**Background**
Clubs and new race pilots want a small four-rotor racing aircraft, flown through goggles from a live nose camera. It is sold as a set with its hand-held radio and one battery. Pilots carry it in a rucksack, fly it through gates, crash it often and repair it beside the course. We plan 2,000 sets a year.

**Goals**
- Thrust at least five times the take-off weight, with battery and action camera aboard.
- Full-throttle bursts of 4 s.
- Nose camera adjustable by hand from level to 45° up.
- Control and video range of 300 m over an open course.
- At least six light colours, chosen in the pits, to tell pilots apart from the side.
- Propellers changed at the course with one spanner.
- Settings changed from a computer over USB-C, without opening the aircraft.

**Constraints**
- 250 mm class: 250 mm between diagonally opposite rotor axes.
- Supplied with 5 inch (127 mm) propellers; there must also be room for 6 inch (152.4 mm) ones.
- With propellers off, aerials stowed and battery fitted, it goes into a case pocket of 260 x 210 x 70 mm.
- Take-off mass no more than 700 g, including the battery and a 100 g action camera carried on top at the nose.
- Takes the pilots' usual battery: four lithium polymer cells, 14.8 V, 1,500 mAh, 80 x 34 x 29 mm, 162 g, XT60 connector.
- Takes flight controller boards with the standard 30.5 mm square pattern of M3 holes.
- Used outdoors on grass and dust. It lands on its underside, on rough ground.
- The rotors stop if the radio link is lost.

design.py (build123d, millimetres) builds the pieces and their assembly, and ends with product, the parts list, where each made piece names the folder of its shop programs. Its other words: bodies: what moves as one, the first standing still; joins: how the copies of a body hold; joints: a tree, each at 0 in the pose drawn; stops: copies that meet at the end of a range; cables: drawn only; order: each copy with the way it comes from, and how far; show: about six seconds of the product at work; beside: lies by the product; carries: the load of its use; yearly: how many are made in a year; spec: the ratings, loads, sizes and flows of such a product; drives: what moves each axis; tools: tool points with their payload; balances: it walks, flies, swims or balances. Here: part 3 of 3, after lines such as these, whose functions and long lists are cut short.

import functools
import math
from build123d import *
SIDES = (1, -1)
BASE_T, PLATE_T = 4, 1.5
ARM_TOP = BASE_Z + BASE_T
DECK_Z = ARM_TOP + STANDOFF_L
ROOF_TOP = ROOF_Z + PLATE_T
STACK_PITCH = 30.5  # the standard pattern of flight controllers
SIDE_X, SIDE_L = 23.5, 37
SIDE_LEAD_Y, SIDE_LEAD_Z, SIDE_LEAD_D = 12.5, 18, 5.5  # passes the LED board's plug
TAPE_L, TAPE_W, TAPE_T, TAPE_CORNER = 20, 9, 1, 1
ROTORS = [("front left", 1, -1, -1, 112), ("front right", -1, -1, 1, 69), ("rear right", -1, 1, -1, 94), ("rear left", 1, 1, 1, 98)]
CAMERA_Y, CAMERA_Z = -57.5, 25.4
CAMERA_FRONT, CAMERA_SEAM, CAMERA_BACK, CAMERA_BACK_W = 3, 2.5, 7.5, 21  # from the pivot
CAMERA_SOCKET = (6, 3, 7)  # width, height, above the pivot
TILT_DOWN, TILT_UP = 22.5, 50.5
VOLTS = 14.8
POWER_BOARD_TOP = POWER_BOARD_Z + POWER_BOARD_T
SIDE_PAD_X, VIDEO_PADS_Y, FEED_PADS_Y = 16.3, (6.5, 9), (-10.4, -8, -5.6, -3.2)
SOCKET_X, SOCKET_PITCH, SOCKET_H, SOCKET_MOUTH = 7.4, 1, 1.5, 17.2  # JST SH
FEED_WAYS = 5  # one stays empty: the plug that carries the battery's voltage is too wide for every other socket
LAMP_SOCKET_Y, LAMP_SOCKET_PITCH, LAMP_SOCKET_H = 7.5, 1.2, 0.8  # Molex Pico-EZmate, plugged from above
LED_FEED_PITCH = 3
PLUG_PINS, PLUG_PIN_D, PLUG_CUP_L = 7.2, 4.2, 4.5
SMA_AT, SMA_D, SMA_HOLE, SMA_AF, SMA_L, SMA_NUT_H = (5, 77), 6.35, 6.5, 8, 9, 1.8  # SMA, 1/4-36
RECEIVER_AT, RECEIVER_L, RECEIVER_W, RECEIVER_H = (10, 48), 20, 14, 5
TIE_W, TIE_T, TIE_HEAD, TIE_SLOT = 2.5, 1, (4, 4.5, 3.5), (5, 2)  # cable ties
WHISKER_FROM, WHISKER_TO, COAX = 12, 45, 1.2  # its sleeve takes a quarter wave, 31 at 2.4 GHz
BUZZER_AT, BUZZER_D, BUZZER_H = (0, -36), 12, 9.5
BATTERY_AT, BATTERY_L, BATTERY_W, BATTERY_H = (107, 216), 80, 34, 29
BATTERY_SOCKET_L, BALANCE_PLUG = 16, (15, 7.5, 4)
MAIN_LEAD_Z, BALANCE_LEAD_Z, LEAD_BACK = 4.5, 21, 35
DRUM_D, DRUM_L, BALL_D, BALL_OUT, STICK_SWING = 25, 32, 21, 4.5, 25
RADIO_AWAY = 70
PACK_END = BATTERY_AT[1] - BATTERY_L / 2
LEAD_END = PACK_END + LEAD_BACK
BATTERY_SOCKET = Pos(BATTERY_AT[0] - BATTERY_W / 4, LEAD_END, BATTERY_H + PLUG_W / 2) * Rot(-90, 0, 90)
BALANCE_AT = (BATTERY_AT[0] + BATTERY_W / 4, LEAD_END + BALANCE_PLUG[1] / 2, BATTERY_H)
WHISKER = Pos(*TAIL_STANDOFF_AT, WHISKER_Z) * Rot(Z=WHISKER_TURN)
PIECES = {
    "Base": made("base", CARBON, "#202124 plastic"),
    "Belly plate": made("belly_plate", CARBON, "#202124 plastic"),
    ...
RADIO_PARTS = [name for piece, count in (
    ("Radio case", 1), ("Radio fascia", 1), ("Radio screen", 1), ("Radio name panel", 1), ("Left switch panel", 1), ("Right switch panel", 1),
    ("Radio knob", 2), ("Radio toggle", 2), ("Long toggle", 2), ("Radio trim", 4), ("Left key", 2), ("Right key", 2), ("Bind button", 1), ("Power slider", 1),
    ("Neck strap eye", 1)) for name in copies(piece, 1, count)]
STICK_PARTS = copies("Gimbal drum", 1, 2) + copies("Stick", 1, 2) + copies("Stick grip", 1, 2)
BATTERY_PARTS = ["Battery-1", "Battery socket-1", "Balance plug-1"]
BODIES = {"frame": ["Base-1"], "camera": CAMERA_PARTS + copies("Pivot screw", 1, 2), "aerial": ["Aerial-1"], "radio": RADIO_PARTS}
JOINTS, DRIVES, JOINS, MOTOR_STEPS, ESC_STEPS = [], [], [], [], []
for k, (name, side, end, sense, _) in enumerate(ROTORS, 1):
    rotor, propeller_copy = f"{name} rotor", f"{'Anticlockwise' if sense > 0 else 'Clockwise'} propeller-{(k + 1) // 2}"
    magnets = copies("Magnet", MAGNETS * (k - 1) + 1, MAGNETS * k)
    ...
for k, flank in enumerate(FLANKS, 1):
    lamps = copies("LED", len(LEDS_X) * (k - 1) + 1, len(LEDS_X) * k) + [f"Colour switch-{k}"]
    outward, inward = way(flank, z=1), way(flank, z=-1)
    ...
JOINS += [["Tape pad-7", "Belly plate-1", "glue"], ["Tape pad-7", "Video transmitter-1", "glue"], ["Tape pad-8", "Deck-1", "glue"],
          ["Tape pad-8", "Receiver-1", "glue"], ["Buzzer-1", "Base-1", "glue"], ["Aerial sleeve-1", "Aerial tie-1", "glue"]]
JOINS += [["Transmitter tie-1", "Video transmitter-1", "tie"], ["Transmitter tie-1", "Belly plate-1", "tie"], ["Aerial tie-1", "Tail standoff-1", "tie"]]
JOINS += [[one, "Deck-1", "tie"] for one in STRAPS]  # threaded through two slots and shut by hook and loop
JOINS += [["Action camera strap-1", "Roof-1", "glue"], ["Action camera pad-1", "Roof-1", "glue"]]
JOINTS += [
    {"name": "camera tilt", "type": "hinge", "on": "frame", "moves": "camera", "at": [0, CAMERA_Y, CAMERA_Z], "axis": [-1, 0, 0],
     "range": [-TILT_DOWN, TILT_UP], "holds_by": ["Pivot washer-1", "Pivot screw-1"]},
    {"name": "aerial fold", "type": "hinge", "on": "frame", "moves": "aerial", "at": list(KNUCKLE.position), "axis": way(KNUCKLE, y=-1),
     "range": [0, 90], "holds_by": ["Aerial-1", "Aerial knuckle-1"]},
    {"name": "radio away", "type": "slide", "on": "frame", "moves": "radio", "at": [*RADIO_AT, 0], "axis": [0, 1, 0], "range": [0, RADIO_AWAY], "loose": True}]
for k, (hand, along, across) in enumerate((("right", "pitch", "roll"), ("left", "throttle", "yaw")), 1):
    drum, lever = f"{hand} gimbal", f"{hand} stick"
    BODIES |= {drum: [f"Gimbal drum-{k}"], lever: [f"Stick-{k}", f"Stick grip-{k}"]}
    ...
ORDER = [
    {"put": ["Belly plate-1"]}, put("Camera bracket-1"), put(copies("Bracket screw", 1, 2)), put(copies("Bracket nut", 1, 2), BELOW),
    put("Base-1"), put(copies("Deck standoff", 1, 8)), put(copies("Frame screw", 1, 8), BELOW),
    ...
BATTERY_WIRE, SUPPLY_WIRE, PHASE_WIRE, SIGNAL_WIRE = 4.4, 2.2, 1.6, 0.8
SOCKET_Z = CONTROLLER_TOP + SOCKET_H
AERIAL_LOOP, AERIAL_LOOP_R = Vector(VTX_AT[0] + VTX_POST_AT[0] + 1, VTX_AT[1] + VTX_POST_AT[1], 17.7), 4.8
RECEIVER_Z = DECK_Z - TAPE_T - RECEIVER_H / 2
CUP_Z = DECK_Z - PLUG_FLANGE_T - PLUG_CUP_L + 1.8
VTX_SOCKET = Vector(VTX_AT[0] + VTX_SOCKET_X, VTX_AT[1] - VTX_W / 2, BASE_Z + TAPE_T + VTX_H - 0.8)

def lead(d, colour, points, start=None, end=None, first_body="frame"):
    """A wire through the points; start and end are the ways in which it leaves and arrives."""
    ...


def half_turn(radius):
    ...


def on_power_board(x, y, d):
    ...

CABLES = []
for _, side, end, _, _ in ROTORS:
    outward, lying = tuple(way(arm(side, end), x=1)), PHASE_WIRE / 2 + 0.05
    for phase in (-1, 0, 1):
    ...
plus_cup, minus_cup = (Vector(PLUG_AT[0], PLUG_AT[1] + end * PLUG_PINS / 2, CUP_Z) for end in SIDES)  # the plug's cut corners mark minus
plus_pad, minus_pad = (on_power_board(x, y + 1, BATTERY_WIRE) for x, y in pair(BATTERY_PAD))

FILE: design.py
CABLES += [lead(BATTERY_WIRE, "red", [plus_pad, (0, 38, 21), (-2.2, 57, CUP_Z), plus_cup + Vector(PLUG_PIN_D - 0.6, 0, 0)], (-0.1, 1, 0)),
           lead(BATTERY_WIRE, "black", [minus_pad, (-5.2, 38, 21), minus_cup - Vector(0, PLUG_PIN_D / 2, 0)], (0, 1, 0), (0, 1, 0))]
for k, (colour, y) in enumerate(zip(("yellow", "black", "red", "blue"), FEED_PADS_Y)):  # battery voltage, ground, 5 V and current to the flight controller
    pin, radius, loop = (k - (FEED_WAYS - 1) / 2) * SOCKET_PITCH, (SOCKET_Z - POWER_BOARD_TOP - SIGNAL_WIRE / 2) / 2, SOCKET_MOUTH + 1.5
    turn = [(loop + out, y + (pin - y) * (radius + up) / (2 * radius), SOCKET_Z - radius + up) for out, up in half_turn(radius)]
    CABLES.append(lead(SIGNAL_WIRE, colour, [on_power_board(SIDE_PAD_X, y, SIGNAL_WIRE), *turn, (SOCKET_MOUTH, pin, SOCKET_Z)], (1, 0, 0), (-1, 0, 0)))
for pin, (colour, y) in zip((-0.5, 0.5), zip(("red", "black"), VIDEO_PADS_Y)):
    for side in SIDES:  # LED boards
        run = [(SOCKET_MOUTH, LAMP_SOCKET_Y + pin * LAMP_SOCKET_PITCH, POWER_BOARD_TOP + LAMP_SOCKET_H),
               (SIDE_X + PLATE_T + TAPE_T, SIDE_LEAD_Y + pin * LED_FEED_PITCH, SIDE_LEAD_Z)]
        CABLES.append(lead(SIGNAL_WIRE, colour, [(side * x, side * y, z) for x, y, z in run], (side, 0, 0), (side, 0, 0)))
    CABLES += [
        lead(SIGNAL_WIRE, colour, [on_power_board(-SIDE_PAD_X, y, SIGNAL_WIRE), (-20.5 + pin, 14, 17.5), (-18 + pin, 25, 15.8), (-8 + pin, 38, 15.3),
                                   VTX_SOCKET + Vector(2 + pin, -3, 0.2), VTX_SOCKET + Vector(2 + pin, 0, 0)], (-1, 0.3, 0)),  # video transmitter
        lead(SIGNAL_WIRE, colour, [(3 + pin, BUZZER_AT[1] + 5.2, ARM_TOP + 8.5), (6 + pin, -25, 24.6), (SOCKET_X + pin * SOCKET_PITCH, -SOCKET_MOUTH, SOCKET_Z)], end=(0, 1, 0))]  # buzzer
for pin, colour in enumerate(("red", "black", "yellow"), -1):
    CABLES += [
        lead(SIGNAL_WIRE, colour, [(pin, CAMERA_Y + CAMERA_BACK, CAMERA_Z + CAMERA_SOCKET[2]), (pin - 2.5, -45, 29.5), (pin - 9, -41.5, 21), (pin - 13, -36, 15.8), (pin - 17, -28, 15),
                                   (pin - 20.6, -15, 15), (pin - 20.6, 14, 15), (pin - 19, 26, 15), (pin - 12, 39, 14.6),
                                   VTX_SOCKET + Vector(pin - 1.5, -2, 0), VTX_SOCKET + Vector(pin - 1.5, 0, 0)], (0, 1, 0), first_body="camera"),  # camera
        lead(SIGNAL_WIRE, colour, [(RECEIVER_AT[0] + pin, RECEIVER_AT[1] - RECEIVER_L / 2 + 1, RECEIVER_Z), (pin + 7.5, 33 - pin / 2, 24.2), (0, 29.5 - pin, 24.7), (pin - 6.3, 23.5 - pin / 2, 24.2),
                                   (pin * SOCKET_PITCH - SOCKET_X, SOCKET_MOUTH, SOCKET_Z)], (0, -1, 0), (0, -1, 0))]  # receiver, with slack to lift the deck
CABLES += [
    lead(COAX, "grey", [*(AERIAL_LOOP + Vector(x, 0, z) for x, z in half_turn(AERIAL_LOOP_R)),
                        *(AERIAL_LOOP + Vector(-x, y + AERIAL_LOOP_R, AERIAL_LOOP_R + 0.5 * k) for k, (x, y) in enumerate(half_turn(AERIAL_LOOP_R)[1:4], 1)),
                        (SMA_AT[0], SMA_AT[1] - 2.5, DECK_Z - 4.5)], (1, 0, 0), (0, 1, 0)),  # video aerial
    lead(COAX, "grey", [(RECEIVER_AT[0] - 2, RECEIVER_AT[1] + RECEIVER_L / 2, 24), (8.3, 62.5, 20.6), (11, 67.5, 16.8), (17, 70, 14.6), (23, 70.6, 13.2),
                        *((WHISKER * Pos(along, (TIE_T + COAX) / 2)).position for along in (WHISKER_FROM, WHISKER_FROM + 2, WHISKER_TO))], (0, 1, -0.4))]  # the receiver's aerial
for d, colour, x, low, z in (
        [(BATTERY_WIRE, colour, BATTERY_SOCKET.position.X + side * PLUG_PINS / 2, MAIN_LEAD_Z, BATTERY_SOCKET.position.Z) for colour, side in zip(("red", "black"), SIDES)]
        + [(COAX, "red" if pin == 2 else "black", BALANCE_AT[0] + 2.5 * pin, BALANCE_LEAD_Z, BATTERY_H + BALANCE_PLUG[2] / 2) for pin in range(-2, 3)]):
    radius = (z - low) / 2
    CABLES.append(lead(d, colour, [*((x, PACK_END - out, low + radius + up) for out, up in half_turn(radius)), (x, PACK_END + 5, z), (x, LEAD_END, z)], (0, -1, 0), (0, 1, 0)))


def throttle(turns, **sticks):
    return {f"{name} rotor": 360 * count for (name, *_), count in zip(ROTORS, turns)} | {f"{name} stick": angle for name, angle in sticks.items()}


product = {
    "name": "250 mm FPV racing quadcopter",
    "yearly": 2000,
    "pieces": PIECES,
    "bodies": BODIES,
    "joins": JOINS,
    "joints": JOINTS,
    "stops": [{"joint": "camera tilt", "at": -TILT_DOWN, "between": ["Camera lens-1", "Belly plate-1"]},
              {"joint": "camera tilt", "at": TILT_UP, "between": ["Camera lens-1", "Roof-1"]},
              *({"joint": "aerial fold", "at": angle, "between": ["Aerial-1", "Aerial knuckle-1"]} for angle in (0, 90))],
    "drives": DRIVES,
    "tools": [{"on": "Roof-1", "at": [0, CAMERA_Y, ROOF_TOP], "payload_kg": 0.1}],
    "balances": True,
    "beside": BATTERY_PARTS + RADIO_PARTS + STICK_PARTS,  # the rest of the set
    "carries": [{"on": ["Deck-1"], "newtons": 13}],  # the battery, at the 8 g that the frame is sized for; full thrust gives 6.9 g
    "cables": CABLES,
    "order": ORDER,
    "show": [{"move": {"radio away": RADIO_AWAY}, "seconds": 0.8},
             {"move": {"camera tilt": 30, "aerial fold": 90, "throttle stick": -STICK_SWING}, "seconds": 0.8},
             {"light": True, "seconds": 0.4},
             {"move": throttle((3, 3, 3, 3), throttle=15), "seconds": 1.2, "steady": True},  # climb
             {"move": throttle((5, 5, 7, 7), pitch=20), "seconds": 1, "steady": True},  # forward: the rear pair runs faster
             {"move": throttle((8, 7, 9, 10), pitch=0, roll=15), "seconds": 1, "steady": True},  # bank: the left pair runs faster
             {"move": throttle((10, 10, 11, 13), roll=0, yaw=20), "seconds": 1, "steady": True}],  # turn: one diagonal runs faster
    "spec": {"grams": 400,  # the aircraft; the battery (162 g) and the radio (392 g) beside it are not part of this
             "volts": VOLTS,
             "mates": [["Base-1", f"holes {STACK_PITCH}"]]},
}
